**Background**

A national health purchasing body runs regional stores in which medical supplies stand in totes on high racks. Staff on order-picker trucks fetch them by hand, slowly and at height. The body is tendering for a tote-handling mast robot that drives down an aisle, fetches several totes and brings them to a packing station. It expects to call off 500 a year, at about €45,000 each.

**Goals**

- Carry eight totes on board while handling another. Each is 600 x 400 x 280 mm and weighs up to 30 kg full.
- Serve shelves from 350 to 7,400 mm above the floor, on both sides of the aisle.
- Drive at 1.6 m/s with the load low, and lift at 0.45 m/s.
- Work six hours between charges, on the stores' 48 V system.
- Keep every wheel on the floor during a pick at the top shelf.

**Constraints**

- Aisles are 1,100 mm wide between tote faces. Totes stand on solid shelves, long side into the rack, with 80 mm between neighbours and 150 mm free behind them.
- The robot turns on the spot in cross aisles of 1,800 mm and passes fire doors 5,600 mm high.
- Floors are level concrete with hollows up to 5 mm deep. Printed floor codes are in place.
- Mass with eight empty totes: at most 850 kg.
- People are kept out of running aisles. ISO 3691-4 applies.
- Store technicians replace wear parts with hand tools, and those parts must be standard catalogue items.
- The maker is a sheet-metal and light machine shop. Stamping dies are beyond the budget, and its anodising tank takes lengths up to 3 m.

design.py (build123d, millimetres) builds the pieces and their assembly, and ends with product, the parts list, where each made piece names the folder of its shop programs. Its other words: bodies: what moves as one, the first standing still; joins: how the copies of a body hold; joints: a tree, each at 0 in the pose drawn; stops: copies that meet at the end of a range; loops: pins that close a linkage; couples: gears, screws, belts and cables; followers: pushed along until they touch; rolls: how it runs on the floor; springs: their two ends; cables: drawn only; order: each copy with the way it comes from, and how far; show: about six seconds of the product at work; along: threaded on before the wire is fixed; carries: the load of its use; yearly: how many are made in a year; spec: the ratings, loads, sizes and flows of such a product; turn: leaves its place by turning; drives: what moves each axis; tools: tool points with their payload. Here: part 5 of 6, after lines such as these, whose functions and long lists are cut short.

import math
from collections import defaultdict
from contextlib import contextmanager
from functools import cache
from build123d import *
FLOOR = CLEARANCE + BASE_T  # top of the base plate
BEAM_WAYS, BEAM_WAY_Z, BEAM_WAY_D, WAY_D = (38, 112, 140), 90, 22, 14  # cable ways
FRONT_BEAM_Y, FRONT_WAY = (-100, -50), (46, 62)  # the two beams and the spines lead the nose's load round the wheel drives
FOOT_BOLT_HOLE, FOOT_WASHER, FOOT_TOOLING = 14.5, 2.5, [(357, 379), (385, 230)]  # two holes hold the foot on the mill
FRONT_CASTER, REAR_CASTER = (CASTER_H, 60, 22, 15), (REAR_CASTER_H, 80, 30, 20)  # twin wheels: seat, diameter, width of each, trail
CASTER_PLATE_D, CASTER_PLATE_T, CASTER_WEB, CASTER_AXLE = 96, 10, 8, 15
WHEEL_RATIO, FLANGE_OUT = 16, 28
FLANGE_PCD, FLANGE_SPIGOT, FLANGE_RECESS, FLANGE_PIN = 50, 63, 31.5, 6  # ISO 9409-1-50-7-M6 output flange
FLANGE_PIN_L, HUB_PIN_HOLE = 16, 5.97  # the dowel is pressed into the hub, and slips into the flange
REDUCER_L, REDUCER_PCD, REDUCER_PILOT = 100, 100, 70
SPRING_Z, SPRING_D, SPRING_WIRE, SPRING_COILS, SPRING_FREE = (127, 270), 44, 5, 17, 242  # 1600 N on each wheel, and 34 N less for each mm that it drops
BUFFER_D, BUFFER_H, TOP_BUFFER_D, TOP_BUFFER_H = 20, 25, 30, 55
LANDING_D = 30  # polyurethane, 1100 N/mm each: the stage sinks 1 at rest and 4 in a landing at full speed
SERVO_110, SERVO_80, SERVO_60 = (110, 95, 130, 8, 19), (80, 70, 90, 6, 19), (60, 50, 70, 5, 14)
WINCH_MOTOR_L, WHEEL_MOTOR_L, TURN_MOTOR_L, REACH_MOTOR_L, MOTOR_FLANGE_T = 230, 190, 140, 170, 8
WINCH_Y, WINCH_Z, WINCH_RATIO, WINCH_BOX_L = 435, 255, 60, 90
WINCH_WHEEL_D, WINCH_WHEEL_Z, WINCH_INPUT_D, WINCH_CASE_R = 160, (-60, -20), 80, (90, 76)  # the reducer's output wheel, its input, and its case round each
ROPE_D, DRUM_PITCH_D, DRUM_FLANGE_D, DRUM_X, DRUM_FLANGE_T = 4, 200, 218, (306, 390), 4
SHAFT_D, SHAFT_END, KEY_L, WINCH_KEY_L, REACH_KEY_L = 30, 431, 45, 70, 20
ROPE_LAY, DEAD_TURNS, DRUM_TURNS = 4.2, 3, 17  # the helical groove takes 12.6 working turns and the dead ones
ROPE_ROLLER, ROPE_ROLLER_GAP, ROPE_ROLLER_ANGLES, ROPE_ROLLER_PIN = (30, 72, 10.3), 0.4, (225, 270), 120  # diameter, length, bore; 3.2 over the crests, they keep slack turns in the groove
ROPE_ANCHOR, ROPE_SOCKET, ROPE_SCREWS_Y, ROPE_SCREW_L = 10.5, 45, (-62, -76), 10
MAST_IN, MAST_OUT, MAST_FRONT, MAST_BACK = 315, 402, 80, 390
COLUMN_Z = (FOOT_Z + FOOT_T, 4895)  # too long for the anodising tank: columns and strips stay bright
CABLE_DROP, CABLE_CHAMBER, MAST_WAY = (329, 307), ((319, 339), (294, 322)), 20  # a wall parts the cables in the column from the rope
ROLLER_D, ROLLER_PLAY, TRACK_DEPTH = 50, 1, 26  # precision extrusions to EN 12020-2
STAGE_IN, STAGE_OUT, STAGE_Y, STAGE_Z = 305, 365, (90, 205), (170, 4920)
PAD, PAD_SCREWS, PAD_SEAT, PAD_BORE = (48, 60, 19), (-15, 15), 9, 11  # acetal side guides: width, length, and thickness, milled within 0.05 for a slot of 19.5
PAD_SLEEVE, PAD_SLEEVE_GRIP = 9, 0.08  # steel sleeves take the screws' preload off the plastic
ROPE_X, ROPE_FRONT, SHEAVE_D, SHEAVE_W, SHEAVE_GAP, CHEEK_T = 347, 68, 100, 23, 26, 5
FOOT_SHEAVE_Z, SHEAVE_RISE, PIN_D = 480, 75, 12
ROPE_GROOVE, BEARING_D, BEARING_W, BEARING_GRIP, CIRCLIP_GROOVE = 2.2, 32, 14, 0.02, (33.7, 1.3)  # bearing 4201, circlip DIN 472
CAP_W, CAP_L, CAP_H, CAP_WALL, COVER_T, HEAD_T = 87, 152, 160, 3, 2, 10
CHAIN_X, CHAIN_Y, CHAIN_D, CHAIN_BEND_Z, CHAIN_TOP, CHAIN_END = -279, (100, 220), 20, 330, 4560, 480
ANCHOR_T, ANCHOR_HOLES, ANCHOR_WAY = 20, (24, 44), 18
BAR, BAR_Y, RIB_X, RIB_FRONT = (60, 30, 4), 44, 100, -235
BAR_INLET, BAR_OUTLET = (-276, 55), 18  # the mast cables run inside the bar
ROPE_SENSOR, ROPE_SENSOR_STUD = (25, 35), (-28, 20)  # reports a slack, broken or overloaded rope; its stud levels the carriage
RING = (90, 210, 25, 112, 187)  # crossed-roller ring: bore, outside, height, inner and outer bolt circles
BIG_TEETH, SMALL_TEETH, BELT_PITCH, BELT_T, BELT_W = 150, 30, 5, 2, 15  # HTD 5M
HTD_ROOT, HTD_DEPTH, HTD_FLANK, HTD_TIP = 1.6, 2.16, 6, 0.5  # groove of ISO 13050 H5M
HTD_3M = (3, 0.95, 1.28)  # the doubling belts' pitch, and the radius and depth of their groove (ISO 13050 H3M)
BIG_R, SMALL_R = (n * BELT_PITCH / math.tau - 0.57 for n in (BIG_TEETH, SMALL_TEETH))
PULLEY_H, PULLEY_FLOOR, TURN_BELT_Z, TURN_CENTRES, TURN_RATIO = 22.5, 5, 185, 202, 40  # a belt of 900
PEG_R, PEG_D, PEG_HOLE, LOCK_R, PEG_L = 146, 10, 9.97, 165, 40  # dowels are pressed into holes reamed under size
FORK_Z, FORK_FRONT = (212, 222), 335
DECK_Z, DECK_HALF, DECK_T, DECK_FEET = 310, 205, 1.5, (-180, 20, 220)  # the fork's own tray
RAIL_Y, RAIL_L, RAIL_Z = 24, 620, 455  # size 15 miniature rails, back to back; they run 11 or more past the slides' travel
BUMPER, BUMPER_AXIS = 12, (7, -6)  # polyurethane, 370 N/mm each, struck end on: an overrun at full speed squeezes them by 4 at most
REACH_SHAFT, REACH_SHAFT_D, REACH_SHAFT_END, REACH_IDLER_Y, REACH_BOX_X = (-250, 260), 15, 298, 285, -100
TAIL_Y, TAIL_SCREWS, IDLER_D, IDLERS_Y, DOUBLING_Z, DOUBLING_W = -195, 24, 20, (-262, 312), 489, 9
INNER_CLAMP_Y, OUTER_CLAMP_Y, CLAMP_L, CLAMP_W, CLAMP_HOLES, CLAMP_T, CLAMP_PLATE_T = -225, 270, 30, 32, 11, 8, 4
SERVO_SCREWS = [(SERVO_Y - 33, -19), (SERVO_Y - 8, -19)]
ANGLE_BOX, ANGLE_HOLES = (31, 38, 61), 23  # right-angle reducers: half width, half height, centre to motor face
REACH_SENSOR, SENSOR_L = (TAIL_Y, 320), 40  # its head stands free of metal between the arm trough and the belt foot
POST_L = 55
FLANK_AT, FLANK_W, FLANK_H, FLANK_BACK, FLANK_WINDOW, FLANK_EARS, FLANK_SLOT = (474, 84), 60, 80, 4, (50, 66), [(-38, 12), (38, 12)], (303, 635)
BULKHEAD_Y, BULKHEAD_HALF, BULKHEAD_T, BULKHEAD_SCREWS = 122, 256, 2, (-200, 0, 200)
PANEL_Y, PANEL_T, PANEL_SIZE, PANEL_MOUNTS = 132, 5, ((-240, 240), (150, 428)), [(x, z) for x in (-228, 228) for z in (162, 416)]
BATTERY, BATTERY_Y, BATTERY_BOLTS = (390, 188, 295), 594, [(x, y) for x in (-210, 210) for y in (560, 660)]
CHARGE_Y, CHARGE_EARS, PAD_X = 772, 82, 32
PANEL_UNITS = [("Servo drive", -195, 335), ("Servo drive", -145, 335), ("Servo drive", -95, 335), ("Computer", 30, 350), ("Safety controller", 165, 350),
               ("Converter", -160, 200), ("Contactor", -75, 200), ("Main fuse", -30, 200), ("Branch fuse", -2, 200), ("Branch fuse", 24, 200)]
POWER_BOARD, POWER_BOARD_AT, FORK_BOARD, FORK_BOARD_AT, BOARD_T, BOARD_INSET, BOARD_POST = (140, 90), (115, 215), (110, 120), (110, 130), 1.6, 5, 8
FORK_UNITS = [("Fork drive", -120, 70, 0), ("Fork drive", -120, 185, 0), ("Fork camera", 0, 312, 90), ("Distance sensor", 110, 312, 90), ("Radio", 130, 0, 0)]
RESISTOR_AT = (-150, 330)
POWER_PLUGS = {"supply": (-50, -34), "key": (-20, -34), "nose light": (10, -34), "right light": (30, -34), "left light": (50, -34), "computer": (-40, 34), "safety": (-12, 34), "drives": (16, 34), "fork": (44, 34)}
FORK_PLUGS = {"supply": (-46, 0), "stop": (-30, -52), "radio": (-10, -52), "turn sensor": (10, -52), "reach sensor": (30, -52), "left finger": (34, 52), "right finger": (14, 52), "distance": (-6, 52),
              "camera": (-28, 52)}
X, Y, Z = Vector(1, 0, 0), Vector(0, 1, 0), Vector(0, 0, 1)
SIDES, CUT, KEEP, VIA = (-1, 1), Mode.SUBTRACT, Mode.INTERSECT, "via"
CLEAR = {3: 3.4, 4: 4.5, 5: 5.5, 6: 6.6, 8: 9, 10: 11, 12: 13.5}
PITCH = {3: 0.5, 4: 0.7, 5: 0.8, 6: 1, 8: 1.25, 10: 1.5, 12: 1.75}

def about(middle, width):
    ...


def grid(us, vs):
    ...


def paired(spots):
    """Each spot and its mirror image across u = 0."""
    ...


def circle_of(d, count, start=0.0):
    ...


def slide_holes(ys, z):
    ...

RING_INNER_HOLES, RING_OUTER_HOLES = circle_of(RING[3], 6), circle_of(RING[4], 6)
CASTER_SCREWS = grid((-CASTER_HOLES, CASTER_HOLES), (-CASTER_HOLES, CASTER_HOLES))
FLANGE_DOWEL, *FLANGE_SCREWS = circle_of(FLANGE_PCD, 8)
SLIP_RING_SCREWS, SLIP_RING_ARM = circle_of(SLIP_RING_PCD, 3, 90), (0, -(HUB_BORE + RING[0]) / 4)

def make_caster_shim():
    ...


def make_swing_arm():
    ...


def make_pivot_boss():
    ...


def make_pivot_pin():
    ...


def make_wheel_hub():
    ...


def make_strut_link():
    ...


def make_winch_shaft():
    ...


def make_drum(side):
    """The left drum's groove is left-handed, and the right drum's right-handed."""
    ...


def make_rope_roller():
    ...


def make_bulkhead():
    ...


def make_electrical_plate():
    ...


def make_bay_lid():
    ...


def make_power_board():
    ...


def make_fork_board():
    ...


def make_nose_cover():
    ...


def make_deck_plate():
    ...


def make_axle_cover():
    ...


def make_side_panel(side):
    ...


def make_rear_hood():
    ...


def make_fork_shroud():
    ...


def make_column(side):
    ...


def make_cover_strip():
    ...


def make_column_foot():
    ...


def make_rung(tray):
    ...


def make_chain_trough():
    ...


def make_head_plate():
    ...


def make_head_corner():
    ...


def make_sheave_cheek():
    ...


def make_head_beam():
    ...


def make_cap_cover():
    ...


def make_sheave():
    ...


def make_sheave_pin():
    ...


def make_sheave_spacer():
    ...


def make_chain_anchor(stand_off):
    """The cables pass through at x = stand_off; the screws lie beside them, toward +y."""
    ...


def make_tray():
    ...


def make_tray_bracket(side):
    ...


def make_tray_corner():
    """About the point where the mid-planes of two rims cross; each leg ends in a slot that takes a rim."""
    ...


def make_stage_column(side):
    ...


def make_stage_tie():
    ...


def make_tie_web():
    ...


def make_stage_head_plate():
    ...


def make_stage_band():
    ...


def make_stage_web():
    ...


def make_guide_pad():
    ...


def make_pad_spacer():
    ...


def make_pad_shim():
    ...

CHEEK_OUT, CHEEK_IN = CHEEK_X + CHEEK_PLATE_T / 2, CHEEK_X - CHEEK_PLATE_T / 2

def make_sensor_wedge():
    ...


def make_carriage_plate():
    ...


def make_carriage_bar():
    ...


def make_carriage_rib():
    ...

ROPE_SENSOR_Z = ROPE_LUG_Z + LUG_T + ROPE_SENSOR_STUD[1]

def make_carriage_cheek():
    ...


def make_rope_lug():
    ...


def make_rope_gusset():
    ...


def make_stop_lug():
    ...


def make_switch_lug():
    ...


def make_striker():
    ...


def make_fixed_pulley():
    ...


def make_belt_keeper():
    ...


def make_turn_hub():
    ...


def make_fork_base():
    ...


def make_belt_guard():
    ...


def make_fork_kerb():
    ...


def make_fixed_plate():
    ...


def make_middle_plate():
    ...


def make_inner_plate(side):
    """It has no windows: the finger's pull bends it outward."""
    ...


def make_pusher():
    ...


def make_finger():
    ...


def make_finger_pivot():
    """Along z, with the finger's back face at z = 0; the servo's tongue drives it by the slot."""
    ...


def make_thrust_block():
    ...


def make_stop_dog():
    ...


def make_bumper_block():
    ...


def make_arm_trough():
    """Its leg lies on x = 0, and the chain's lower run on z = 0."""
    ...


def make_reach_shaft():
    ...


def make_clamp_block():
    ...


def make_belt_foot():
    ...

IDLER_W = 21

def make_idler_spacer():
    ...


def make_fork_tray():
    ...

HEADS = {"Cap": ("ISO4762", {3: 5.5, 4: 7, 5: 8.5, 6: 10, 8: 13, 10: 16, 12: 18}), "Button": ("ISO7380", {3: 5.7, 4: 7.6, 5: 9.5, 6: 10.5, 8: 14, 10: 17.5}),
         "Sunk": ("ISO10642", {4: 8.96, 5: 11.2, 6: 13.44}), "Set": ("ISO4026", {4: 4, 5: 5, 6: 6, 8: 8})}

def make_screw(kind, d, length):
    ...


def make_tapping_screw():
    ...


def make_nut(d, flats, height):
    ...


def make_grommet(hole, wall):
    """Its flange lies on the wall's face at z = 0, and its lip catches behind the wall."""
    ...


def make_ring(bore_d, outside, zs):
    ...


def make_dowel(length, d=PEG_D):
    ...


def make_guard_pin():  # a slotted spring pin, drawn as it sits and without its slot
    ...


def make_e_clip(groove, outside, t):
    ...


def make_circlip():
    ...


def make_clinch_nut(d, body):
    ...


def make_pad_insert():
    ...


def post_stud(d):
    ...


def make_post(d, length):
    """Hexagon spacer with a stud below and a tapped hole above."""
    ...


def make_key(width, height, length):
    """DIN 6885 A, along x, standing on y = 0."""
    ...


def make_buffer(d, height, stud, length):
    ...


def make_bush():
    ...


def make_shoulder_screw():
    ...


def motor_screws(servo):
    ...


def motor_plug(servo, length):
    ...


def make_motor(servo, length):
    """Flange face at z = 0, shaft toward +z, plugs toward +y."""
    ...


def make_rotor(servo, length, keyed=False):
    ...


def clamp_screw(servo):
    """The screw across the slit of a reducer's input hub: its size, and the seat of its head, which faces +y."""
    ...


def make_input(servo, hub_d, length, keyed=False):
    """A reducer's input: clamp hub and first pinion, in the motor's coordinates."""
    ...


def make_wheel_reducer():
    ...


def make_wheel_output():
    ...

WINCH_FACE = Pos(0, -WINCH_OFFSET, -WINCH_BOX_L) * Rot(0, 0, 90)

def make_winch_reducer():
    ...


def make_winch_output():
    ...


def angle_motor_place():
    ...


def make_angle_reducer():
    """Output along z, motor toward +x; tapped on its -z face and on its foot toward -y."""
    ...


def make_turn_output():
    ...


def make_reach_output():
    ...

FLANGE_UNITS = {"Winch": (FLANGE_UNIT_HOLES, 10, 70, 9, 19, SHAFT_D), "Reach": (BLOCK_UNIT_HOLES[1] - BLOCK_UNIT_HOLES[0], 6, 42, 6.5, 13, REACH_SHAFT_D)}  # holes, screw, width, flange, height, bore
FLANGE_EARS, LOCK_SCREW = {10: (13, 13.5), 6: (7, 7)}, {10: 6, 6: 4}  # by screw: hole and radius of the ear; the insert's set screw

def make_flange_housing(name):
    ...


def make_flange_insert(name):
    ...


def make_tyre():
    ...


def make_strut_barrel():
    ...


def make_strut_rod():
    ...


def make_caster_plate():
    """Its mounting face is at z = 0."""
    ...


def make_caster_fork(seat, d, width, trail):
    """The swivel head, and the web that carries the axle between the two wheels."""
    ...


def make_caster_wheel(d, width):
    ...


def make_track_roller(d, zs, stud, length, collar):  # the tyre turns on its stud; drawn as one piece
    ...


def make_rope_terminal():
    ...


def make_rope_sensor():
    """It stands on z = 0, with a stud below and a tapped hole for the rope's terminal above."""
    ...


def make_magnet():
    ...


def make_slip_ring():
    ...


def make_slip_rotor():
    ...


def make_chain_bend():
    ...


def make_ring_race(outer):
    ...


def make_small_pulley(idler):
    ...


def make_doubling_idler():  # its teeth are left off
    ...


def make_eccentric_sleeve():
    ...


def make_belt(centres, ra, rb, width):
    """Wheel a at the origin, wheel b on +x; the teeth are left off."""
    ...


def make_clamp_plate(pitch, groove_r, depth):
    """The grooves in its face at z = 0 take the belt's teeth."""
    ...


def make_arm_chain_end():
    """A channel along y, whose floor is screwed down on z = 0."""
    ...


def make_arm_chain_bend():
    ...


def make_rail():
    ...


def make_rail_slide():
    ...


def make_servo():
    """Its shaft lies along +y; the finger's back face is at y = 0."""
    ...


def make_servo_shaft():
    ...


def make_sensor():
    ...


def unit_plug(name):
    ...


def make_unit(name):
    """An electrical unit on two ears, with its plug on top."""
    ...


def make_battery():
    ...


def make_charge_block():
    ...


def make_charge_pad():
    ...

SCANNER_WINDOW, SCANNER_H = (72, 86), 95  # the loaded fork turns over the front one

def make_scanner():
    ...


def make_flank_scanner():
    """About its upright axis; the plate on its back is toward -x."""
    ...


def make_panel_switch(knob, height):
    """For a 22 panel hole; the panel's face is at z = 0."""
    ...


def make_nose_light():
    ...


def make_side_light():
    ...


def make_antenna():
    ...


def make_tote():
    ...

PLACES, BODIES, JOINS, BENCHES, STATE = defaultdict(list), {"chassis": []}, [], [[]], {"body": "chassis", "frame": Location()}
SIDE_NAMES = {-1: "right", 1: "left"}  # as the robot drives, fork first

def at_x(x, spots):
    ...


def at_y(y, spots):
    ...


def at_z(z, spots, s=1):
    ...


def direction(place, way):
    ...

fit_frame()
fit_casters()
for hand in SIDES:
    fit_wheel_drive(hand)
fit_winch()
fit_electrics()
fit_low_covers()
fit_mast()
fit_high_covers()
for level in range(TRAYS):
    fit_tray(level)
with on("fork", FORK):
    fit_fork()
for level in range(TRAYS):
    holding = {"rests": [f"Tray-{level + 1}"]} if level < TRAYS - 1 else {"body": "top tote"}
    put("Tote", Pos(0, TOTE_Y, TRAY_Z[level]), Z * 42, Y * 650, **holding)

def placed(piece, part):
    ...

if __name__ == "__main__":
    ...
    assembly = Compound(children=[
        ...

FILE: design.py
        *placed("Caster wheel", make_caster_wheel(*FRONT_CASTER[1:3])),  # Caster wheel
        *placed("Rear caster plate", make_caster_plate()),  # Rear caster plate
        *placed("Rear caster fork", make_caster_fork(*REAR_CASTER)),  # Rear caster fork
        *placed("Rear caster wheel", make_caster_wheel(*REAR_CASTER[1:3])),  # Rear caster wheel
        *placed("Caster shim", make_caster_shim()),  # Caster shim
        *placed("Swing arm", make_swing_arm()),  # Swing arm
        *placed("Pivot boss", make_pivot_boss()),  # Pivot boss
        *placed("Bush", make_bush()),  # Bush
        *placed("Wheel reducer", make_wheel_reducer()),  # Wheel reducer
        *placed("Wheel reducer output", make_wheel_output()),  # Wheel reducer output
        *placed("Wheel reducer input", make_input(SERVO_80, 44, REDUCER_L - 44.9)),  # Wheel reducer input
        *placed("Wheel motor", make_motor(SERVO_80, WHEEL_MOTOR_L)),  # Wheel motor
        *placed("Wheel motor rotor", make_rotor(SERVO_80, WHEEL_MOTOR_L)),  # Wheel motor rotor
        *placed("Wheel hub", make_wheel_hub()),  # Wheel hub
        *placed("Tyre", make_tyre()),  # Tyre
        *placed("Pivot pin", make_pivot_pin()),  # Pivot pin
        *placed("Arm stop", make_buffer(BUFFER_D, BUFFER_H, 10, 10)),  # Arm stop
        *placed("Strut barrel", make_strut_barrel()),  # Strut barrel
        *placed("Strut rod", make_strut_rod()),  # Strut rod
        *placed("Strut spring", make_ring(SPRING_D - 2 * SPRING_WIRE, SPRING_D, (0, SPRING_Z[1] - SPRING_Z[0]))),  # Strut spring
        *placed("Strut link", make_strut_link()),  # Strut link
        *placed("Sensor", make_sensor()),  # Sensor
        *placed("Stage switch", make_sensor()),  # Stage switch
        *placed("Magnet switch", make_sensor()),  # Magnet switch
        *placed("Magnet", make_magnet()),  # Magnet
        *placed("Winch reducer", make_winch_reducer()),  # Winch reducer
        *placed("Winch reducer output", make_winch_output()),  # Winch reducer output
        *placed("Winch reducer input", make_input(SERVO_110, WINCH_INPUT_D, 69.8, keyed=True)),  # Winch reducer input
        *placed("Winch motor", make_motor(SERVO_110, WINCH_MOTOR_L)),  # Winch motor
        *placed("Winch motor rotor", make_rotor(SERVO_110, WINCH_MOTOR_L, keyed=True)),  # Winch motor rotor
        *placed("Left drum", make_drum(1)),  # Left drum
        *placed("Right drum", make_drum(-1)),  # Right drum
        *placed("Rope roller", make_rope_roller()),  # Rope roller
        *placed("Winch shaft", make_winch_shaft()),  # Winch shaft
        *placed("Key 8x7x45", make_key(8, 7, KEY_L)),  # Key 8x7x45
        *placed("Key 8x7x70", make_key(8, 7, WINCH_KEY_L)),  # Key 8x7x70
        *placed("Winch bearing housing", make_flange_housing("Winch")),  # Winch bearing housing
        *placed("Winch bearing insert", make_flange_insert("Winch")),  # Winch bearing insert
        *placed("Floor camera", make_unit("Floor camera")),  # Floor camera
        *placed("Charge block", make_charge_block()),  # Charge block
        *placed("Charge pad", make_charge_pad()),  # Charge pad
        *placed("Scanner", make_scanner()),  # Scanner
        *placed("Scanner window", make_ring(60, 76, SCANNER_WINDOW)),  # Scanner window
        *placed("Flank scanner", make_flank_scanner()),  # Flank scanner
        *placed("Flank scanner window", make_ring(FLANK_W - 16, FLANK_W - 6, FLANK_WINDOW)),  # Flank scanner window
        *placed("Brake resistor", make_unit("Brake resistor")),  # Brake resistor
        *placed("Battery", make_battery()),  # Battery
        *placed("Bulkhead", make_bulkhead()),  # Bulkhead
        *placed("Standoff", make_ring(5, 7.1, (0, PANEL_Y - BULKHEAD_Y))),  # Standoff
        *placed("Electrical plate", make_electrical_plate()),  # Electrical plate
        *placed("Servo drive", make_unit("Servo drive")),  # Servo drive
        *placed("Computer", make_unit("Computer")),  # Computer
        *placed("Safety controller", make_unit("Safety controller")),  # Safety controller
        *placed("Converter", make_unit("Converter")),  # Converter
        *placed("Contactor", make_unit("Contactor")),  # Contactor
        *placed("Main fuse", make_unit("Main fuse")),  # Main fuse
        *placed("Branch fuse", make_unit("Branch fuse")),  # Branch fuse
        *placed("Power board", make_power_board()),  # Power board
        *placed("Buffer", make_buffer(BUFFER_D, BUFFER_H, 6, 8)),  # Buffer
        *placed("Landing buffer", make_buffer(LANDING_D, BUFFER_H, 8, 8)),  # Landing buffer
        *placed("Axle cover", make_axle_cover()),  # Axle cover
        *placed("Nose cover", make_nose_cover()),  # Nose cover
        *placed("Stop button", make_panel_switch(30, 22)),  # Stop button
        *placed("Nose light", make_nose_light()),  # Nose light
        *placed("Deck plate", make_deck_plate()),  # Deck plate
        *placed("Side light", make_side_light()),  # Side light
        *placed("Left column", make_column(1)),  # Left column
        *placed("Tray rung", make_rung(tray=True)),  # Tray rung
        *placed("Bare rung", make_rung(tray=False)),  # Bare rung
        *placed("Right column", make_column(-1)),  # Right column
        *placed("Column foot", make_column_foot()),  # Column foot
        *placed("Cover strip", make_cover_strip()),  # Cover strip
        *placed("Column grommet", make_grommet(MAST_WAY, 4)),  # Column grommet
        *placed("Chain trough", make_chain_trough()),  # Chain trough
        *placed("Fixed chain anchor", make_chain_anchor(MAST_IN + CHAIN_X)),  # Fixed chain anchor
        *placed("Anchor grommet", make_grommet(ANCHOR_WAY, ANCHOR_T)),  # Anchor grommet
        *placed("Stage tie", make_stage_tie()),  # Stage tie
        *placed("Tie web", make_tie_web()),  # Tie web
        *placed("Right stage column", make_stage_column(-1)),  # Right stage column
        *placed("Sheave", make_sheave()),  # Sheave
        *placed("Sheave bearing outer", make_ring(18.6, BEARING_D, (0, BEARING_W))),  # Sheave bearing outer
        *placed("Sheave bearing inner", make_ring(PIN_D, 18.4, (0, BEARING_W))),  # Sheave bearing inner
        *placed("Sheave spacer", make_sheave_spacer()),  # Sheave spacer
        *placed("Sheave pin", make_sheave_pin()),  # Sheave pin
        *placed("Guard pin", make_guard_pin()),  # Guard pin
        *placed("Main roller", make_track_roller(ROLLER_D, (8, 24), 12, 12, 20)),  # Main roller
        *placed("Pad shim", make_pad_shim()),  # Pad shim
        *placed("Pad spacer", make_pad_spacer()),  # Pad spacer
        *placed("Guide pad", make_guide_pad()),  # Guide pad
        *placed("Pad sleeve", make_ring(CLEAR[6], PAD_SLEEVE + PAD_SLEEVE_GRIP, (0, PAD_SEAT))),  # Pad sleeve
        *placed("Pad insert", make_pad_insert()),  # Pad insert
        *placed("Left stage column", make_stage_column(1)),  # Left stage column
        *placed("Carriage plate", make_carriage_plate()),  # Carriage plate
        *placed("Carriage bar", make_carriage_bar()),  # Carriage bar
        *placed("Carriage rib", make_carriage_rib()),  # Carriage rib
        *placed("Carriage cheek", make_carriage_cheek()),  # Carriage cheek
        *placed("Rope lug", make_rope_lug()),  # Rope lug
        *placed("Rope gusset", make_rope_gusset()),  # Rope gusset
        *placed("Striker", make_striker()),  # Striker
        *placed("Stop lug", make_stop_lug()),  # Stop lug
        *placed("Switch lug", make_switch_lug()),  # Switch lug
        *placed("Carriage switch", make_sensor()),  # Carriage switch
        *placed("Rope terminal", make_rope_terminal()),  # Rope terminal
        *placed("Rope sensor", make_rope_sensor()),  # Rope sensor
        *placed("Sensor wedge", make_sensor_wedge()),  # Sensor wedge
        *placed("Height sensor", make_unit("Height sensor")),  # Height sensor
        *placed("Bar grommet", make_grommet(BAR_OUTLET, BAR[2])),  # Bar grommet
        *placed("Turn stop", make_buffer(BUFFER_D, BUFFER_H, 10, 10)),  # Turn stop
        *placed("Moving chain anchor", make_chain_anchor(CHEEK_IN + CHAIN_X)),  # Moving chain anchor
        *placed("Fixed pulley", make_fixed_pulley()),  # Fixed pulley
        *placed("Belt keeper", make_belt_keeper()),  # Belt keeper
        *placed("Turn ring outer", make_ring_race(outer=True)),  # Turn ring outer
        *placed("Turn ring inner", make_ring_race(outer=False)),  # Turn ring inner
        *placed("Turn hub", make_turn_hub()),  # Turn hub
        *placed("Slip ring", make_slip_ring()),  # Slip ring
        *placed("Slip ring rotor", make_slip_rotor()),  # Slip ring rotor
        *placed("Head plate", make_head_plate()),  # Head plate
        *placed("Sheave cheek", make_sheave_cheek()),  # Sheave cheek
        *placed("Head corner", make_head_corner()),  # Head corner
        *placed("Head beam", make_head_beam()),  # Head beam
        *placed("Cap cover", make_cap_cover()),  # Cap cover
        *placed("Stage web", make_stage_web()),  # Stage web
        *placed("Stage band", make_stage_band()),  # Stage band
        *placed("Stage head plate", make_stage_head_plate()),  # Stage head plate
        *placed("Top buffer", make_buffer(TOP_BUFFER_D, TOP_BUFFER_H, 8, 8)),  # Top buffer
        *placed("Chain bend", make_chain_bend()),  # Chain bend
        *placed("Bay lid", make_bay_lid()),  # Bay lid
        *placed("Rear hood", make_rear_hood()),  # Rear hood
        *placed("Key switch", make_panel_switch(20, 26)),  # Key switch
        *placed("Right side panel", make_side_panel(-1)),  # Right side panel
        *placed("Left side panel", make_side_panel(1)),  # Left side panel
        *placed("Tray", make_tray()),  # Tray
        *placed("Right tray bracket", make_tray_bracket(-1)),  # Right tray bracket
        *placed("Tray corner", make_tray_corner()),  # Tray corner
        *placed("Left tray bracket", make_tray_bracket(1)),  # Left tray bracket
        *placed("Fork base", make_fork_base()),  # Fork base
        *placed("Turn reducer", make_angle_reducer()),  # Turn reducer
        *placed("Turn reducer output", make_turn_output()),  # Turn reducer output
        *placed("Turn reducer input", make_input(SERVO_60, 36, ANGLE_BOX[2] - 22.1)),  # Turn reducer input
        *placed("Turn motor", make_motor(SERVO_60, TURN_MOTOR_L)),  # Turn motor
        *placed("Turn motor rotor", make_rotor(SERVO_60, TURN_MOTOR_L)),  # Turn motor rotor
        *placed("Small pulley", make_small_pulley(idler=False)),  # Small pulley
        *placed("Reach reducer", make_angle_reducer()),  # Reach reducer
        *placed("Reach reducer output", make_reach_output()),  # Reach reducer output
        *placed("Reach reducer input", make_input(SERVO_60, 36, ANGLE_BOX[2] - 22.1)),  # Reach reducer input
        *placed("Reach motor", make_motor(SERVO_60, REACH_MOTOR_L)),  # Reach motor
        *placed("Reach motor rotor", make_rotor(SERVO_60, REACH_MOTOR_L)),  # Reach motor rotor
        *placed("Fork drive", make_unit("Fork drive")),  # Fork drive
        *placed("Fork camera", make_unit("Fork camera")),  # Fork camera
        *placed("Distance sensor", make_unit("Distance sensor")),  # Distance sensor
        *placed("Radio", make_unit("Radio")),  # Radio
        *placed("Fork board", make_fork_board()),  # Fork board
        *placed("Fork tray", make_fork_tray()),  # Fork tray
        *placed("Fork grommet", make_grommet(WAY_D, DECK_T)),  # Fork grommet
        *placed("Pusher", make_pusher()),  # Pusher
        *placed("Left inner plate", make_inner_plate(1)),  # Left inner plate
        *placed("Right inner plate", make_inner_plate(-1)),  # Right inner plate
        *placed("Finger servo", make_servo()),  # Finger servo
        *placed("Finger servo shaft", make_servo_shaft()),  # Finger servo shaft
        *placed("Thrust block", make_thrust_block()),  # Thrust block
        *placed("Finger", make_finger()),  # Finger
        *placed("Finger pivot", make_finger_pivot()),  # Finger pivot
        *placed("Clamp block", make_clamp_block()),  # Clamp block
        *placed("Clamp plate", make_clamp_plate(BELT_PITCH, HTD_ROOT, HTD_DEPTH)),  # Clamp plate
        *placed("Doubling clamp plate", make_clamp_plate(*HTD_3M)),  # Doubling clamp plate
        *placed("Middle plate", make_middle_plate()),  # Middle plate
        *placed("Belt foot", make_belt_foot()),  # Belt foot
        *placed("Rail", make_rail()),  # Rail
        *placed("Rail slide", make_rail_slide()),  # Rail slide
        *placed("Bumper", make_buffer(BUMPER, BUMPER, 4, 8)),  # Bumper
        *placed("Bumper block", make_bumper_block()),  # Bumper block
        *placed("Stop dog", make_stop_dog()),  # Stop dog
        *placed("Arm trough", make_arm_trough()),  # Arm trough
        *placed("Arm chain end", make_arm_chain_end()),  # Arm chain end
        *placed("Arm chain bend", make_arm_chain_bend()),  # Arm chain bend
        *placed("Eccentric sleeve", make_eccentric_sleeve()),  # Eccentric sleeve
        *placed("Doubling idler", make_doubling_idler()),  # Doubling idler
        *placed("Fixed plate", make_fixed_plate()),  # Fixed plate
        *placed("Idler spacer", make_idler_spacer()),  # Idler spacer
        *placed("Idler sleeve", make_ring(8.1, 14, about(0, IDLER_W))),  # Idler sleeve
        *placed("Reach idler", make_small_pulley(idler=True)),  # Reach idler
        *placed("Reach shaft", make_reach_shaft()),  # Reach shaft
        *placed("Key 5x5x20", make_key(5, 5, REACH_KEY_L)),  # Key 5x5x20
        *placed("Reach bearing housing", make_flange_housing("Reach")),  # Reach bearing housing
        *placed("Reach bearing insert", make_flange_insert("Reach")),  # Reach bearing insert
        *placed("Reach belt", make_belt(REACH_IDLER_Y - REACH_SHAFT[0], SMALL_R, SMALL_R, BELT_W)),  # Reach belt
        *placed("Doubling belt", make_belt(IDLERS_Y[1] - IDLERS_Y[0], IDLER_D / 2, IDLER_D / 2, DOUBLING_W)),  # Doubling belt
        *placed("Fork kerb", make_fork_kerb()),  # Fork kerb
        *placed("Antenna", make_antenna()),  # Antenna
        *placed("Turn belt", make_belt(TURN_CENTRES, BIG_R, SMALL_R, BELT_W)),  # Turn belt
        *placed("Belt guard", make_belt_guard()),  # Belt guard
        *placed("Fork shroud", make_fork_shroud()),  # Fork shroud
        *placed("Tote", make_tote()),  # Tote
        *placed("Board post", make_post(3, BOARD_POST)),  # Board post
        *placed("Button screw M3x8", make_screw("Button", 3, 8)),  # Button screw M3x8
        *placed("Button screw M3x12", make_screw("Button", 3, 12)),  # Button screw M3x12
        *placed("Button screw M3x16", make_screw("Button", 3, 16)),  # Button screw M3x16
        *placed("Button screw M4x8", make_screw("Button", 4, 8)),  # Button screw M4x8
        *placed("Button screw M4x10", make_screw("Button", 4, 10)),  # Button screw M4x10
        *placed("Button screw M4x12", make_screw("Button", 4, 12)),  # Button screw M4x12
        *placed("Button screw M4x16", make_screw("Button", 4, 16)),  # Button screw M4x16
        *placed("Button screw M4x20", make_screw("Button", 4, 20)),  # Button screw M4x20
        *placed("Button screw M4x22", make_screw("Button", 4, 22)),  # Button screw M4x22
        *placed("Button screw M5x8", make_screw("Button", 5, 8)),  # Button screw M5x8
        *placed("Button screw M5x12", make_screw("Button", 5, 12)),  # Button screw M5x12
        *placed("Button screw M5x16", make_screw("Button", 5, 16)),  # Button screw M5x16
        *placed("Button screw M8x16", make_screw("Button", 8, 16)),  # Button screw M8x16
        *placed("Button screw M8x20", make_screw("Button", 8, 20)),  # Button screw M8x20
        *placed("Button screw M8x25", make_screw("Button", 8, 25)),  # Button screw M8x25
        *placed("Button screw M8x30", make_screw("Button", 8, 30)),  # Button screw M8x30
        *placed("Button screw M10x30", make_screw("Button", 10, 30)),  # Button screw M10x30
        *placed("Cap screw M3x6", make_screw("Cap", 3, 6)),  # Cap screw M3x6
        *placed("Cap screw M3x12", make_screw("Cap", 3, 12)),  # Cap screw M3x12
        *placed("Cap screw M4x8", make_screw("Cap", 4, 8)),  # Cap screw M4x8
        *placed("Cap screw M4x14", make_screw("Cap", 4, 14)),  # Cap screw M4x14
        *placed("Cap screw M4x25", make_screw("Cap", 4, 25)),  # Cap screw M4x25
        *placed("Cap screw M5x12", make_screw("Cap", 5, 12)),  # Cap screw M5x12
        *placed("Cap screw M5x20", make_screw("Cap", 5, 20)),  # Cap screw M5x20
        *placed("Cap screw M6x12", make_screw("Cap", 6, 12)),  # Cap screw M6x12
        *placed("Cap screw M6x14", make_screw("Cap", 6, 14)),  # Cap screw M6x14
        *placed("Cap screw M6x20", make_screw("Cap", 6, 20)),  # Cap screw M6x20
        *placed("Cap screw M6x25", make_screw("Cap", 6, 25)),  # Cap screw M6x25
        *placed("Cap screw M8x12", make_screw("Cap", 8, 12)),  # Cap screw M8x12
        *placed("Cap screw M8x20", make_screw("Cap", 8, 20)),  # Cap screw M8x20
        *placed("Cap screw M8x30", make_screw("Cap", 8, 30)),  # Cap screw M8x30

        *placed("Cap screw M8x35", make_screw("Cap", 8, 35)),  # Cap screw M8x35
        *placed("Cap screw M8x50", make_screw("Cap", 8, 50)),  # Cap screw M8x50
        *placed("Cap screw M10x20", make_screw("Cap", 10, 20)),  # Cap screw M10x20
        *placed("Cap screw M10x25", make_screw("Cap", 10, 25)),  # Cap screw M10x25
        *placed("Cap screw M10x50", make_screw("Cap", 10, 50)),  # Cap screw M10x50
        *placed("Cap screw M12x35", make_screw("Cap", 12, 35)),  # Cap screw M12x35
        *placed("Circlip", make_circlip()),  # Circlip
        *placed("Clinch nut M4", make_clinch_nut(4, 7.9)),  # Clinch nut M4
        *placed("Clinch nut M5", make_clinch_nut(5, 8.7)),  # Clinch nut M5
        *placed("Dowel 6x16", make_dowel(FLANGE_PIN_L, FLANGE_PIN)),  # Dowel 6x16
        *placed("Dowel 10x20", make_dowel(20)),  # Dowel 10x20
        *placed("Dowel 10x30", make_dowel(30)),  # Dowel 10x30
        *placed("Dowel 10x40", make_dowel(PEG_L)),  # Dowel 10x40
        *placed("Dowel 10x120", make_dowel(ROPE_ROLLER_PIN)),  # Dowel 10x120
        *placed("E-clip 9", make_e_clip(9, 18.5, 1.1)),  # E-clip 9
        *placed("E-clip 12", make_e_clip(12, 23, 1.3)),  # E-clip 12
        *placed("Nut M3", make_nut(3, 5.5, 2.4)),  # Nut M3
        *placed("Nut M8", make_nut(8, 13, 6.8)),  # Nut M8
        *placed("Panel nut", make_nut(22, 27, 5)),  # Panel nut
        *placed("Post 15", make_post(5, 15)),  # Post 15
        *placed("Post 35", make_post(5, 35)),  # Post 35
        *placed("Post 55", make_post(5, POST_L)),  # Post 55
        *placed("Post 50", make_post(5, 50)),  # Post 50
        *placed("Sensor nut", make_nut(12, 17, 4)),  # Sensor nut
        *placed("Set screw M4x4", make_screw("Set", 4, 4)),  # Set screw M4x4
        *placed("Set screw M5x10", make_screw("Set", 5, 10)),  # Set screw M5x10
        *placed("Set screw M6x6", make_screw("Set", 6, 6)),  # Set screw M6x6
        *placed("Set screw M6x10", make_screw("Set", 6, 10)),  # Set screw M6x10
        *placed("Set screw M8x16", make_screw("Set", 8, 16)),  # Set screw M8x16
        *placed("Shoulder screw", make_shoulder_screw()),  # Shoulder screw
        *placed("Sunk screw M4x16", make_screw("Sunk", 4, 16)),  # Sunk screw M4x16
        *placed("Sunk screw M5x20", make_screw("Sunk", 5, 20)),  # Sunk screw M5x20
        *placed("Sunk screw M6x20", make_screw("Sunk", 6, 20)),  # Sunk screw M6x20
        *placed("Tapping screw", make_tapping_screw()),  # Tapping screw
        *placed("Washer M12", make_ring(13, 24, (0, FOOT_WASHER))),  # Washer M12
    ])


# ================================================================ product
WHITE, DARK, BLACK, ZINC, SILVER = "#e4e6ea paint", "#303236 paint", "#1c1d1f plastic", "zinc steel", "aluminium"
S235, C45, DC01, FREE_STEEL = "mild steel S235", "steel C45", "steel DC01", "free-cutting steel 11SMnPb30"
AL_SHEET, AL_PLATE, AL_PROFILE = "aluminium 5052-H32", "aluminium 6061-T6", "aluminium 6063-T6"
MADE = {
    (S235, DARK): ["Base plate", "Cross beam", "Front beam", "Counterweight", "Caster shelf", "Spine", "Inner tower", "Outer tower", "Left tower top", "Right tower top", "Nose rib", "Pivot lug", "Caster bridge", "Rear skirt", "Side skirt", "Slotted skirt", "Corner deck",
                   "Swing arm", "Pivot boss", "Wheel hub", "Column foot", "Head plate", "Head corner", "Sheave cheek", "Head beam", "Stage head plate", "Stage band", "Stage web", "Stage tie", "Tie web",
                   "Carriage plate", "Carriage bar", "Carriage rib", "Carriage cheek", "Rope lug", "Rope gusset", "Stop lug", "Switch lug", "Striker"],
    (S235, ZINC): ["Strut link"],
    ("structural steel S355", ZINC): ["Left tray bracket", "Right tray bracket", "Finger"],
    (DC01, DARK): ["Bulkhead", "Bay lid", "Deck plate", "Fork kerb", "Belt guard"],
    (C45, "blackened steel"): ["Winch shaft", "Reach shaft"],
    (C45, ZINC): ["Pivot pin", "Sheave pin", "Sheave"],
    ("stainless steel 303", "stainless steel"): ["Finger pivot"],
    ("galvanised steel DX51D", ZINC): ["Chain trough"],
    ("acetal (POM)", "#ecebe4 plastic"): ["Guide pad", "Rope roller"],
    (FREE_STEEL, ZINC): ["Sheave spacer", "Idler spacer"],
    ("stainless steel 304", "stainless steel"): ["Fork tray", "Pad shim", "Caster shim", "Arm trough"],
    (AL_PROFILE, SILVER): ["Left column", "Right column", "Left stage column", "Right stage column", "Tray rung", "Bare rung", "Sensor wedge"],
    (AL_SHEET, SILVER): ["Tray", "Electrical plate", "Cover strip"],
    (AL_SHEET, WHITE): ["Cap cover"],
    (AL_PLATE, SILVER): ["Left drum", "Right drum", "Pad spacer", "Fixed chain anchor", "Moving chain anchor", "Turn hub", "Clamp block", "Belt foot", "Belt keeper", "Thrust block", "Bumper block", "Stop dog"],
    (AL_PLATE, "black anodised aluminium"): ["Fixed pulley", "Fork base", "Fixed plate", "Middle plate", "Left inner plate", "Right inner plate", "Pusher"],
    ("ABS", "#e4e6ea plastic"): ["Nose cover", "Axle cover", "Left side panel", "Right side panel", "Fork shroud"],
    ("ABS", "#303236 plastic"): ["Rear hood"],
    ("PA6", "#c9cbd0 plastic"): ["Tray corner"],
    ("FR4", "#1d6b3a plastic"): ["Power board", "Fork board"],
}
PIECES = {name: {"folder": name.lower().replace(" ", "_"), "material": material, "finish": finish} for (material, finish), names in MADE.items() for name in names}


def thread(male, d, starts, way, pitch=None):
    return [{"male": male, "d": d, "pitch": pitch or PITCH[d], "from": list(Vector(a)), "to": list(Vector(a) + way)} for a in starts]


def motor_threads(servo, place):
    return thread(False, servo[3], [(place * Pos(*spot)).position for spot in motor_screws(servo)], direction(place, Z * 16))


def hub_thread(servo):
    d, seat = clamp_screw(servo)
    return thread(False, d, [seat - Y * (seat.Y + 0.5)], -Y * 11)


def lock_thread(name):
    _, screw, _, _, h, d = FLANGE_UNITS[name]
    return thread(False, LOCK_SCREW[screw], [(0.75 * d, 0, h + 4)], -X * (d / 4))


def buy(name, material, finish, **pieces):
    """One bought thing; each keyword is a piece of it: grams, or (grams, threads)."""
    for piece, data in pieces.items():
        grams, threads = data if isinstance(data, tuple) else (data, None)
        PIECES[piece.replace("_", " ")] = {"bought": name, "material": material, "finish": finish, "grams": grams, **({"threads": threads} if threads else {})}


for kind_name in PLACES:
    if (words := kind_name.split())[0] in HEADS and words[1] == "screw":
        PIECES[kind_name] = {"bought": f"{HEADS[words[0]][0]} {words[2]}"}
    elif words[0] == "Dowel":
        PIECES[kind_name] = {"bought": f"ISO2338 {words[1]}"}
for kind_name, standard in {"Tapping screw": "TAPPING 4.2x13", "Nut M3": "ISO4032 M3", "Nut M8": "ISO4032 M8", "Washer M12": "ISO7089 M12", "E-clip 9": "DIN6799 9", "E-clip 12": "DIN6799 12", "Clinch nut M4": "CLINCH M4", "Clinch nut M5": "CLINCH M5",
                            "Standoff": "STANDOFF M5x10"}.items():
    PIECES[kind_name] = {"bought": standard}

STEEL, ALU, PLASTIC, RUBBER, MOTOR = ("steel", "steel"), ("aluminium", SILVER), ("ABS", BLACK), ("rubber", "black rubber"), ("steel", "#232426 paint")
ANGLE_SPOTS = grid(about(0, 2 * ANGLE_HOLES), about(0, 2 * ANGLE_HOLES))
ANGLE_THREADS = motor_threads(SERVO_60, angle_motor_place()) + thread(False, 6, at_z(-ANGLE_BOX[1], ANGLE_SPOTS), Z * 13) + thread(False, 6, at_y(-ANGLE_BOX[1], ANGLE_SPOTS), Y * 13)
buy("servo motor 48 V 1 kW, 80 flange, with brake and absolute encoder", *MOTOR, Wheel_motor=3100, Wheel_motor_rotor=1000)
buy("servo motor 48 V 1.5 kW, 110 flange, keyed shaft, with 10 N m brake and multi-turn absolute encoder", *MOTOR, Winch_motor=5400, Winch_motor_rotor=2000)
buy("servo motor 48 V 200 W, 60 flange, with brake and absolute encoder", *MOTOR, Turn_motor=1250, Turn_motor_rotor=300)
buy("servo motor 48 V 400 W, 60 flange, with brake and encoder", *MOTOR, Reach_motor=1500, Reach_motor_rotor=400)
buy("planetary reducer 16:1, flange output with taper bearings and lip seal", *STEEL, Wheel_reducer_input=(480, hub_thread(SERVO_80)),
    Wheel_reducer=(1900, motor_threads(SERVO_80, Pos(0, 0, -REDUCER_L)) + thread(False, 8, at_z(0, circle_of(REDUCER_PCD, 4, 45)), -Z * 10)),
    Wheel_reducer_output=(1500, thread(False, 6, at_z(FLANGE_OUT, FLANGE_SCREWS), -Z * 14)))
buy("parallel-shaft reducer 60:1, 450 N m and 900 in a stop, keyed input, hollow shaft 30", *STEEL, Winch_reducer_input=(2000, hub_thread(SERVO_110)), Winch_reducer_output=5800,
    Winch_reducer=(7500, motor_threads(SERVO_110, WINCH_FACE)))
buy("right-angle planetary reducer 40:1, keyed shaft 15", *STEEL, Turn_reducer=(1100, ANGLE_THREADS), Turn_reducer_input=(180, hub_thread(SERVO_60)), Turn_reducer_output=600)
buy("right-angle planetary reducer 15:1, hollow shaft 15", *STEEL, Reach_reducer=(1100, ANGLE_THREADS), Reach_reducer_input=(180, hub_thread(SERVO_60)), Reach_reducer_output=450)
buy("flange bearing unit KFL006", *STEEL, Winch_bearing_housing=190, Winch_bearing_insert=(150, lock_thread("Winch")))
buy("flange bearing unit KFL002", *STEEL, Reach_bearing_housing=55, Reach_bearing_insert=(40, lock_thread("Reach")))
buy("crossed-roller ring 90 x 210 x 25, sealed, inner ring tapped M8", *STEEL, Turn_ring_outer=3100, Turn_ring_inner=(1900, thread(False, 8, at_z(RING[2], RING_INNER_HOLES), -Z * RING[2])))
buy("polyurethane tyre 180 x 50 x 140, bonded to its hub", "TPU", "#26272a rubber", Tyre=700)
buy(f"shock absorber 213 between eyes, with coil spring {SPRING_WIRE} x {SPRING_D}, {SPRING_COILS} coils, free length {SPRING_FREE}", *STEEL, Strut_barrel=400, Strut_rod=220, Strut_spring=360)  # the coil is drawn as its envelope
CASTER_THREADS = thread(False, 8, at_z(0, CASTER_SCREWS), -Z * CASTER_PLATE_T)
buy("low twin-wheel swivel caster 60 x 22, polyurethane treads on ball bearings, 300 kg", *STEEL, Caster_plate=(490, CASTER_THREADS), Caster_fork=340, Caster_wheel=170)
buy("low twin-wheel swivel caster 80 x 30, polyurethane treads on ball bearings, 500 kg", *STEEL, Rear_caster_plate=(490, CASTER_THREADS), Rear_caster_fork=480, Rear_caster_wheel=400)
for kind_name in ("Caster wheel", "Rear caster wheel"):
    PIECES[kind_name].update(material="TPU", finish="#26272a rubber")
buy("flanged bronze bush 16 x 20 x 16", "phosphor bronze", "bronze", Bush=20)
buy("shoulder screw ISO 7379 12 x 20, M10", *STEEL, Shoulder_screw=(44, thread(True, 10, [(0, 0, 0)], -Z * 16)))
buy("circlip DIN 472 32", "spring steel", "blackened steel", Circlip=2.3)
buy("double-row ball bearing 4201-2RS, 12 x 32 x 14, 6.2 kN static", *STEEL, Sheave_bearing_outer=40, Sheave_bearing_inner=18)
buy("spring pin ISO 8752 8 x 36", "spring steel", "blackened steel", Guard_pin=8)
buy("compression limiter for M6, 9 x 9", "steel", "zinc steel", Pad_sleeve=2.2)
buy("headed press-in insert M6, 9 x 9, knurled", "brass", "brass", Pad_insert=(3.3, thread(False, 6, [(0, 0, 0)], Z * (PAD_SEAT + 1))))
PIECES["Circlip"]["flexible"] = True
buy("parallel key DIN 6885 A 8 x 7 x 45", *STEEL, Key_8x7x45=19)
buy("parallel key DIN 6885 A 8 x 7 x 70", *STEEL, Key_8x7x70=30)
buy("parallel key DIN 6885 A 5 x 5 x 20", *STEEL, Key_5x5x20=3.7)
buy("stop pin 20 x 25, polyurethane on a steel core, M10 stud", "TPU", "#26272a rubber", Arm_stop=(32, thread(True, 10, [(0, 0, 0)], -Z * 10)))
PIECES["Turn stop"] = dict(PIECES["Arm stop"])
buy("polyurethane buffer 30 x 25, 90 Shore A, M8 stud", "TPU", "#26272a rubber", Landing_buffer=(30, thread(True, 8, [(0, 0, 0)], -Z * 8)))
buy("rubber buffer 20 x 25, 70 Shore A, M6 stud", *RUBBER, Buffer=(13, thread(True, 6, [(0, 0, 0)], -Z * 8)))
buy("rubber buffer 30 x 55, M8 stud", *RUBBER, Top_buffer=(55, thread(True, 8, [(0, 0, 0)], -Z * 8)))
buy("polyurethane bumper 12 x 12, 90 Shore A, M4 stud", "TPU", "#26272a rubber", Bumper=(3, thread(True, 4, [(0, 0, 0)], -Z * 8)))
buy("track roller 50 x 16, polyamide tyre on sealed ball bearings, M12 stud", "PA6", "#d8d2c0 plastic", Main_roller=(130, thread(True, 12, [(0, 0, 0)], -Z * 12)))
buy("swaged terminal M8 on 4 mm wire rope 7 x 19, 10 kN", *STEEL, Rope_terminal=(32, thread(True, 8, [(0, 0, 10)], -Z * 22)))
buy("in-line force sensor 5 kN, breaking load 15 kN, M8, 24 V with amplifier", *STEEL,
    Rope_sensor=(130, thread(True, 8, [(0, 0, 0)], Z * (ROPE_SENSOR_STUD[0] - ROPE_SENSOR_STUD[1])) + thread(False, 8, [(0, 0, ROPE_SENSOR[1])], -Z * 15)))
buy("slip ring 56 x 60 with terminals: 2 x 15 A, 12 x 3 A and Ethernet", *ALU, Slip_ring=(230, thread(False, 4, at_z(0, SLIP_RING_SCREWS), Z * 10)), Slip_ring_rotor=70)
buy("energy chain 20 x 20, radius 60, with magnet links that cling to its trough", "PA6", BLACK, Chain_bend=35)
buy("energy chain 8 x 10, inside 5 x 7, radius 25, 295 long", "PA6", BLACK, Arm_chain_bend=15)
buy("end bracket with strain relief for an energy chain 8 x 10", "PA6", BLACK, Arm_chain_end=0.9)
buy("pulley HTD 5M, 30 teeth, bore 15 with keyway", *ALU, Small_pulley=(75, thread(False, 5, [(21, 0, 0)], -X * 11.2)))
buy("idler pulley HTD 5M, 30 teeth, on ball bearings", *ALU, Reach_idler=80, Idler_sleeve=14)
buy("idler pulley 20 x 10 on ball bearings, with eccentric sleeve", *ALU, Doubling_idler=10, Eccentric_sleeve=5)
buy("toothed belt HTD 5M-15 with steel cords, cut to 900", *RUBBER, Turn_belt=50)
buy("toothed belt HTD 5M-15 with steel cords, cut to 1220", *RUBBER, Reach_belt=68)
buy("toothed belt HTD 3M-9 with steel cords, endless, 1215 long", *RUBBER, Doubling_belt=32)
CLAMP_THREADS = thread(False, 4, at_z(0, paired([(CLAMP_HOLES, 0)])), Z * CLAMP_PLATE_T)
buy("toothed clamp plate for HTD 5M belts, 6 teeth", *STEEL, Clamp_plate=(25, CLAMP_THREADS))
buy("toothed clamp plate for HTD 3M belts, 10 teeth", *STEEL, Doubling_clamp_plate=(27, CLAMP_THREADS))
buy(f"miniature ball rail MGN15, {RAIL_L} long, two slides with wipers", *STEEL, Rail=640, Rail_slide=(60, thread(False, 3, at_z(16, slide_holes([0], 0)), -Z * 5)))
buy("flat geared servo 12 V 1 N m with position feedback, metal case, shaft with a tongue of 3", *ALU, Finger_servo=(48, thread(False, 3, at_x(-7.5, SERVO_SCREWS), X * 15)), Finger_servo_shaft=6)
SENSOR_THREAD = thread(True, 12, [(0, 0, -0.5)], -Z * (SENSOR_L - 0.5), 1)
buy("inductive sensor M12 x 40, 10 to 30 V, range 8 on steel and aluminium", "brass", "nickel", Sensor=(18, SENSOR_THREAD))
buy("inductive safety switch M12 x 40, 24 V, two channels, range 8 on aluminium", "brass", "nickel", Stage_switch=(18, SENSOR_THREAD))
PIECES["Carriage switch"] = dict(PIECES["Stage switch"])
buy("magnetic safety switch M12 x 40, 24 V, two channels, range 10; it ignores plain metal", "brass", "nickel", Magnet_switch=(18, SENSOR_THREAD))
buy("pot magnet 10 x 4.5, M4 stud", "steel", "nickel", Magnet=(3, thread(True, 4, [(0, 0, 0)], -Z * 8)))
for kind_name, (size, tall) in {"Post 55": (5, POST_L), "Post 50": (5, 50), "Post 35": (5, 35), "Post 15": (5, 15), "Board post": (3, BOARD_POST)}.items():
    PIECES[kind_name] = {"bought": f"hexagon spacer M{size} x {tall}, male and female", "material": "steel", "finish": ZINC,
                         "threads": thread(True, size, [(0, 0, 0)], -Z * post_stud(size)) + thread(False, size, [(0, 0, tall)], -Z * min(12, tall - 1))}
buy("lithium iron phosphate battery 48 V 46 Ah with protection, thermistors and a switched charging port", "steel", "#3b4250 paint", Battery=27000)
buy("charging contact block 60 V 40 A, two poles", *PLASTIC, Charge_block=260, Charge_pad=120)
PIECES["Charge pad"].update(material="copper", finish="copper")
buy("servo drive 48 V 40 A, 90 A peak, with safe stop, limited speed and torque off", *ALU, Servo_drive=650)
buy("servo drive 48 V 10 A, 30 A peak, with safe stop, limited torque and torque off", *ALU, Fork_drive=260)
buy("industrial computer 24 V 30 W with inertial sensor", *ALU, Computer=1200)
buy("safety controller 24 V 5 W, two channels", "ABS", "#e8c019 plastic", Safety_controller=350)
buy("converter 48 V to 24 V 240 W", *ALU, Converter=380)
buy("contactor 48 V 150 A, coil 24 V, with precharge", *PLASTIC, Contactor=400)
buy("fuse 58 V 100 A in its holder", *PLASTIC, Main_fuse=80)
buy("fuse 58 V 15 A in its terminal block", *PLASTIC, Branch_fuse=40)
buy("braking resistor 3 ohm 300 W", *ALU, Brake_resistor=550)
buy("code-reading camera 24 V 4 W with ring light", *PLASTIC, Floor_camera=180)
buy("depth and code camera 12 V 3 W", *PLASTIC, Fork_camera=150)
buy("wireless bridge and switch 12 V 4 W", *ALU, Radio=170)
buy("laser distance sensor 12 V 1 W", *PLASTIC, Distance_sensor=35)
buy("laser distance sensor 24 V 2 W, 0.05 to 10 m within 1 mm", *PLASTIC, Height_sensor=60)
buy(f"safety laser scanner 24 V 5 W, {SCANNER_H} high", *PLASTIC, Scanner=400, Scanner_window=25)
buy("compact safety laser scanner 24 V 4 W, 270 degrees", *PLASTIC, Flank_scanner=230, Flank_scanner_window=15)
for kind_name in ("Scanner window", "Flank scanner window"):
    PIECES[kind_name].update(material="PC", finish="#b9bcc0 plastic")
SWITCH_THREAD = thread(True, 22, [(0, 0, 0)], -Z * 14, 1.5)
buy("emergency stop switch 22 mm, two break contacts 24 V 2 A", "ABS", "#6e1512 plastic", Stop_button=(35, SWITCH_THREAD))
buy("key switch 22 mm 48 V 2 A", *PLASTIC, Key_switch=(35, SWITCH_THREAD))
buy("lock nut M12 x 1, thin", "brass", "nickel", Sensor_nut=(4, thread(False, 12, [(0, 0, 0)], Z * 4, 1)))
buy("rubber grommet for a hole of 22 in a wall of 5", *RUBBER, Beam_grommet=1)
buy("rubber grommet for a hole of 20 in a wall of 4", *RUBBER, Column_grommet=0.9)
buy("rubber grommet for a hole of 18 in a wall of 4", *RUBBER, Bar_grommet=0.8)
buy("rubber grommet for a hole of 14 in a wall of 1.5", *RUBBER, Fork_grommet=0.5)
buy("strain-relief grommet for four cables of 6, in a hole of 18 and 20 long", *RUBBER, Anchor_grommet=1.9)
buy("panel nut M22 x 1.5", *PLASTIC, Panel_nut=(2, thread(False, 22, [(0, 0, 0)], Z * 5, 1.5)))
buy("LED light strip 24 V 6 W, self-adhesive", "PC", "#ffffff plastic", Nose_light=28)
buy("LED light strip 24 V 2 W, self-adhesive", "PC", "#ffffff plastic", Side_light=9)
buy("rod antenna 2.4 and 5 GHz, M8 stud", *PLASTIC, Antenna=(30, thread(True, 8, [(0, 0, 0)], -Z * 9)))
buy("Euro container 600 x 400 x 280", "PP", "#74777d plastic", Tote=2700)
PIECES["Tote"]["prop"] = True


# ================================================================ ropes and cables
def cable(d, *way, finish="black rubber", r=None):
    """A cable along corner points, each rounded (a fourth number is its own radius); a body's name says what carries the points after it."""
    body, corners, radii = STATE["body"], [], []
    for item in way:
        if isinstance(item, str):
            body = item
        else:
            x, y, z, *own = item
            corners.append((body, (STATE["frame"] * Pos(x, y, z)).position if body in FORK_BODIES else Vector(x, y, z)))
            radii.append(own[0] if own else r or 3.5 * d)
    legs = [b - a for (_, a), (_, b) in zip(corners, corners[1:])]
    through = [(*corners[0], legs[0])]
    for (body, at), radius, u, v in zip(corners[1:], radii[1:], legs, legs[1:]):
        back = radius * math.tan(math.radians(u.get_angle(v)) / 2)
        through += [(body, at - u.normalized() * back, u), (body, at + v.normalized() * back, v)]
    through.append((*corners[-1], legs[-1]))
    apart = [b for a, b in zip([None] + through, through) if not a or (a[1] - b[1]).length > 0.5]
    CABLES.append({"d": d, "finish": finish, "through": [[body, list(at), list(way.normalized())] for body, at, way in apart]})


def moved(at, **to):
    return Vector(*(to.get(axis, value) for axis, value in zip("xyz", Vector(at))))


def bay_plug(name, beside=0, which=0):
    x, z = [at for unit, *at in PANEL_UNITS if unit == name][which]
    plug = unit_plug(name)
    return Vector(x + beside, PANEL_Y + PANEL_T + plug.Z, z + plug.Y)


def power_plug(name):
    u, v = POWER_PLUGS[name]
    return Vector(POWER_BOARD_AT[0] - u, PANEL_Y + PANEL_T + BOARD_POST + BOARD_T, POWER_BOARD_AT[1] + v)


def fork_plug(name, beside=0, which=0):
    if name in FORK_PLUGS:
        return Vector(FORK_BOARD_AT) + Vector(*FORK_PLUGS[name], FORK_Z[1] + BOARD_POST + BOARD_T)
    x, y, turn = [at for unit, *at in FORK_UNITS if unit == name][which]
    return (Pos(x, y, FORK_Z[1]) * Rot(0, 0, turn) * Pos(unit_plug(name) + X * beside)).position


def motor_plugs(piece, which, servo, length):
    """The encoder's plug and the power plug, as placed."""
    return [(PLACES[piece][which] * Pos(motor_plug(servo, length) + Z * z)).position for z in (0, 28)]


def from_bay(plug, y):
    return plug, moved(plug, y=y)


def to_bay(plug, y):
    return from_bay(plug, y)[::-1]


def bay_link(d, a, b, y, **more):
    cable(d, *from_bay(a, y), *to_bay(b, y), **more)


def fork_link(d, a, b, z):
    cable(d, a, moved(a, z=z), moved(b, z=z), b)


def lay_rope(s):
    r, R, x = SHEAVE_D / 2, DRUM_PITCH_D / 2, s * ROPE_X
    fixed_top, stage_top = (z + HEAD_T + SHEAVE_RISE + r for z in (COLUMN_Z[1], STAGE_Z[1]))
    ys, low = [ROPE_FRONT + k * SHEAVE_D for k in range(4)], FOOT_SHEAVE_Z - r
    start = s * (DRUM_X[0] + ROPE_ANCHOR)
    leaving = Vector(start + s * ROPE_LAY * DEAD_TURNS, WINCH_Y - R, WINCH_Z)
    cable(ROPE_D, leaving, moved(leaving, z=COLUMN_Z[0] + 60), (x, ys[3], COLUMN_Z[1] - 60), (x, ys[3], fixed_top), (x, ys[2], fixed_top), (x, ys[2], COLUMN_Z[1]),
          "stage", (x, ys[2], low), (x, ys[1], low), (x, ys[1], stage_top), (x, ys[0], stage_top), "carriage", (x, ys[0], ROPE_SENSOR_Z + ROPE_SENSOR[1] + 70), finish="steel", r=r)
    CABLES[-1]["through"][:0] = [["winch", [start + s * ROPE_LAY * k / 8, WINCH_Y - R * math.cos(a := k * math.tau / 8), WINCH_Z + R * math.sin(a)], [0, math.sin(a), math.cos(a)]]
                                 for k in range(8 * DEAD_TURNS)]


def lay_supply():
    socket = lambda x: Vector(x, BATTERY_Y - 55, FLOOR + BATTERY[2] + 18)
    for x, plug, finish in ((-10, bay_plug("Main fuse", 4), RED), (-50, bay_plug("Servo drive", -10, 1), "black rubber")):
        cable(9, socket(x), moved(socket(x), z=410), moved(plug, y=400, z=410), *to_bay(plug, 330), finish=finish)
    end = Vector(-66, CHARGE_Y - 4, FLOOR + 28)
    cable(9, end, moved(end, x=-110), (-250, 690, end.Z), (-250, 475, end.Z), (-250, 475, 415), moved(socket(-90), z=415), socket(-90))
    bay_link(9, bay_plug("Main fuse", -4), bay_plug("Contactor", -11), 260, finish=RED)
    bay_link(4, bay_plug("Main fuse"), bay_plug("Branch fuse", -3), 230, finish=RED, r=12)
    bay_link(5, bay_plug("Branch fuse", 3), bay_plug("Converter", -8), 290)
    bay_link(5, bay_plug("Contactor", 11), bay_plug("Branch fuse", -3, 1), 250, finish=RED)
    bay_link(5, bay_plug("Servo drive", 8, 0), bay_plug("Branch fuse", 0, 1), 270)
    bay_link(5, bay_plug("Converter", 8), power_plug("supply"), 275)
    for k in range(3):
        bay_link(8, bay_plug("Contactor", 8 * k - 3), bay_plug("Servo drive", 10, k), 300, finish=RED)
    for k in range(2):
        bay_link(6, bay_plug("Servo drive", 4, k), bay_plug("Servo drive", -4, k + 1), 275)
    bay_link(5, power_plug("computer"), bay_plug("Computer", 10), 240)
    bay_link(5, power_plug("safety"), bay_plug("Safety controller", -12), 285)
    bay_link(5, power_plug("drives"), bay_plug("Servo drive", 0, 2), 285)
    bay_link(5, bay_plug("Computer", -10), bay_plug("Servo drive", 5, 2), 275)
    bay_link(5, bay_plug("Safety controller", -6), bay_plug("Servo drive", 0, 1), 315)
    bay_link(4, bay_plug("Safety controller", -2), bay_plug("Contactor", 0), 320)
    bay_link(5, bay_plug("Safety controller", -9), bay_plug("Computer", 0), 290)
    resistor = (Pos(*RESISTOR_AT, FLOOR) * Rot(0, 0, 90) * Pos(unit_plug("Brake resistor"))).position
    plug = bay_plug("Servo drive", -10, 2)
    cable(6, resistor, moved(resistor, z=150), *to_bay(plug, resistor.Y))


def lay_motors():
    for k, s in enumerate(SIDES):
        for d, plug, beside in zip((7, 10), motor_plugs("Wheel motor", k, SERVO_80, WHEEL_MOTOR_L), (-3, -12)):
            cable(d, f"{SIDE_NAMES[s]} swing arm", plug, "chassis", moved(plug, y=345 - 4 * d), *to_bay(bay_plug("Servo drive", beside, k), 345 - 4 * d))
    for d, plug, beside in zip((7, 10), motor_plugs("Winch motor", 0, SERVO_110, WINCH_MOTOR_L), (-3, 12)):
        cable(d, plug, moved(plug, y=325), *to_bay(bay_plug("Servo drive", beside, 2), 325))


def to_nose(s, step):
    """From the bay through both beams, beside the floor camera, and onto the counterweight."""
    x, z = s * (FRONT_WAY[0] + 3), FRONT_WAY[1] + step
    return (s * BEAM_WAYS[0], 300, BEAM_WAY_Z + step), (s * BEAM_WAYS[0], 88, BEAM_WAY_Z + step), (x, 50, z), (x, -120, z), (x, -160, OVER_WEIGHT), (x, -430, OVER_WEIGHT)
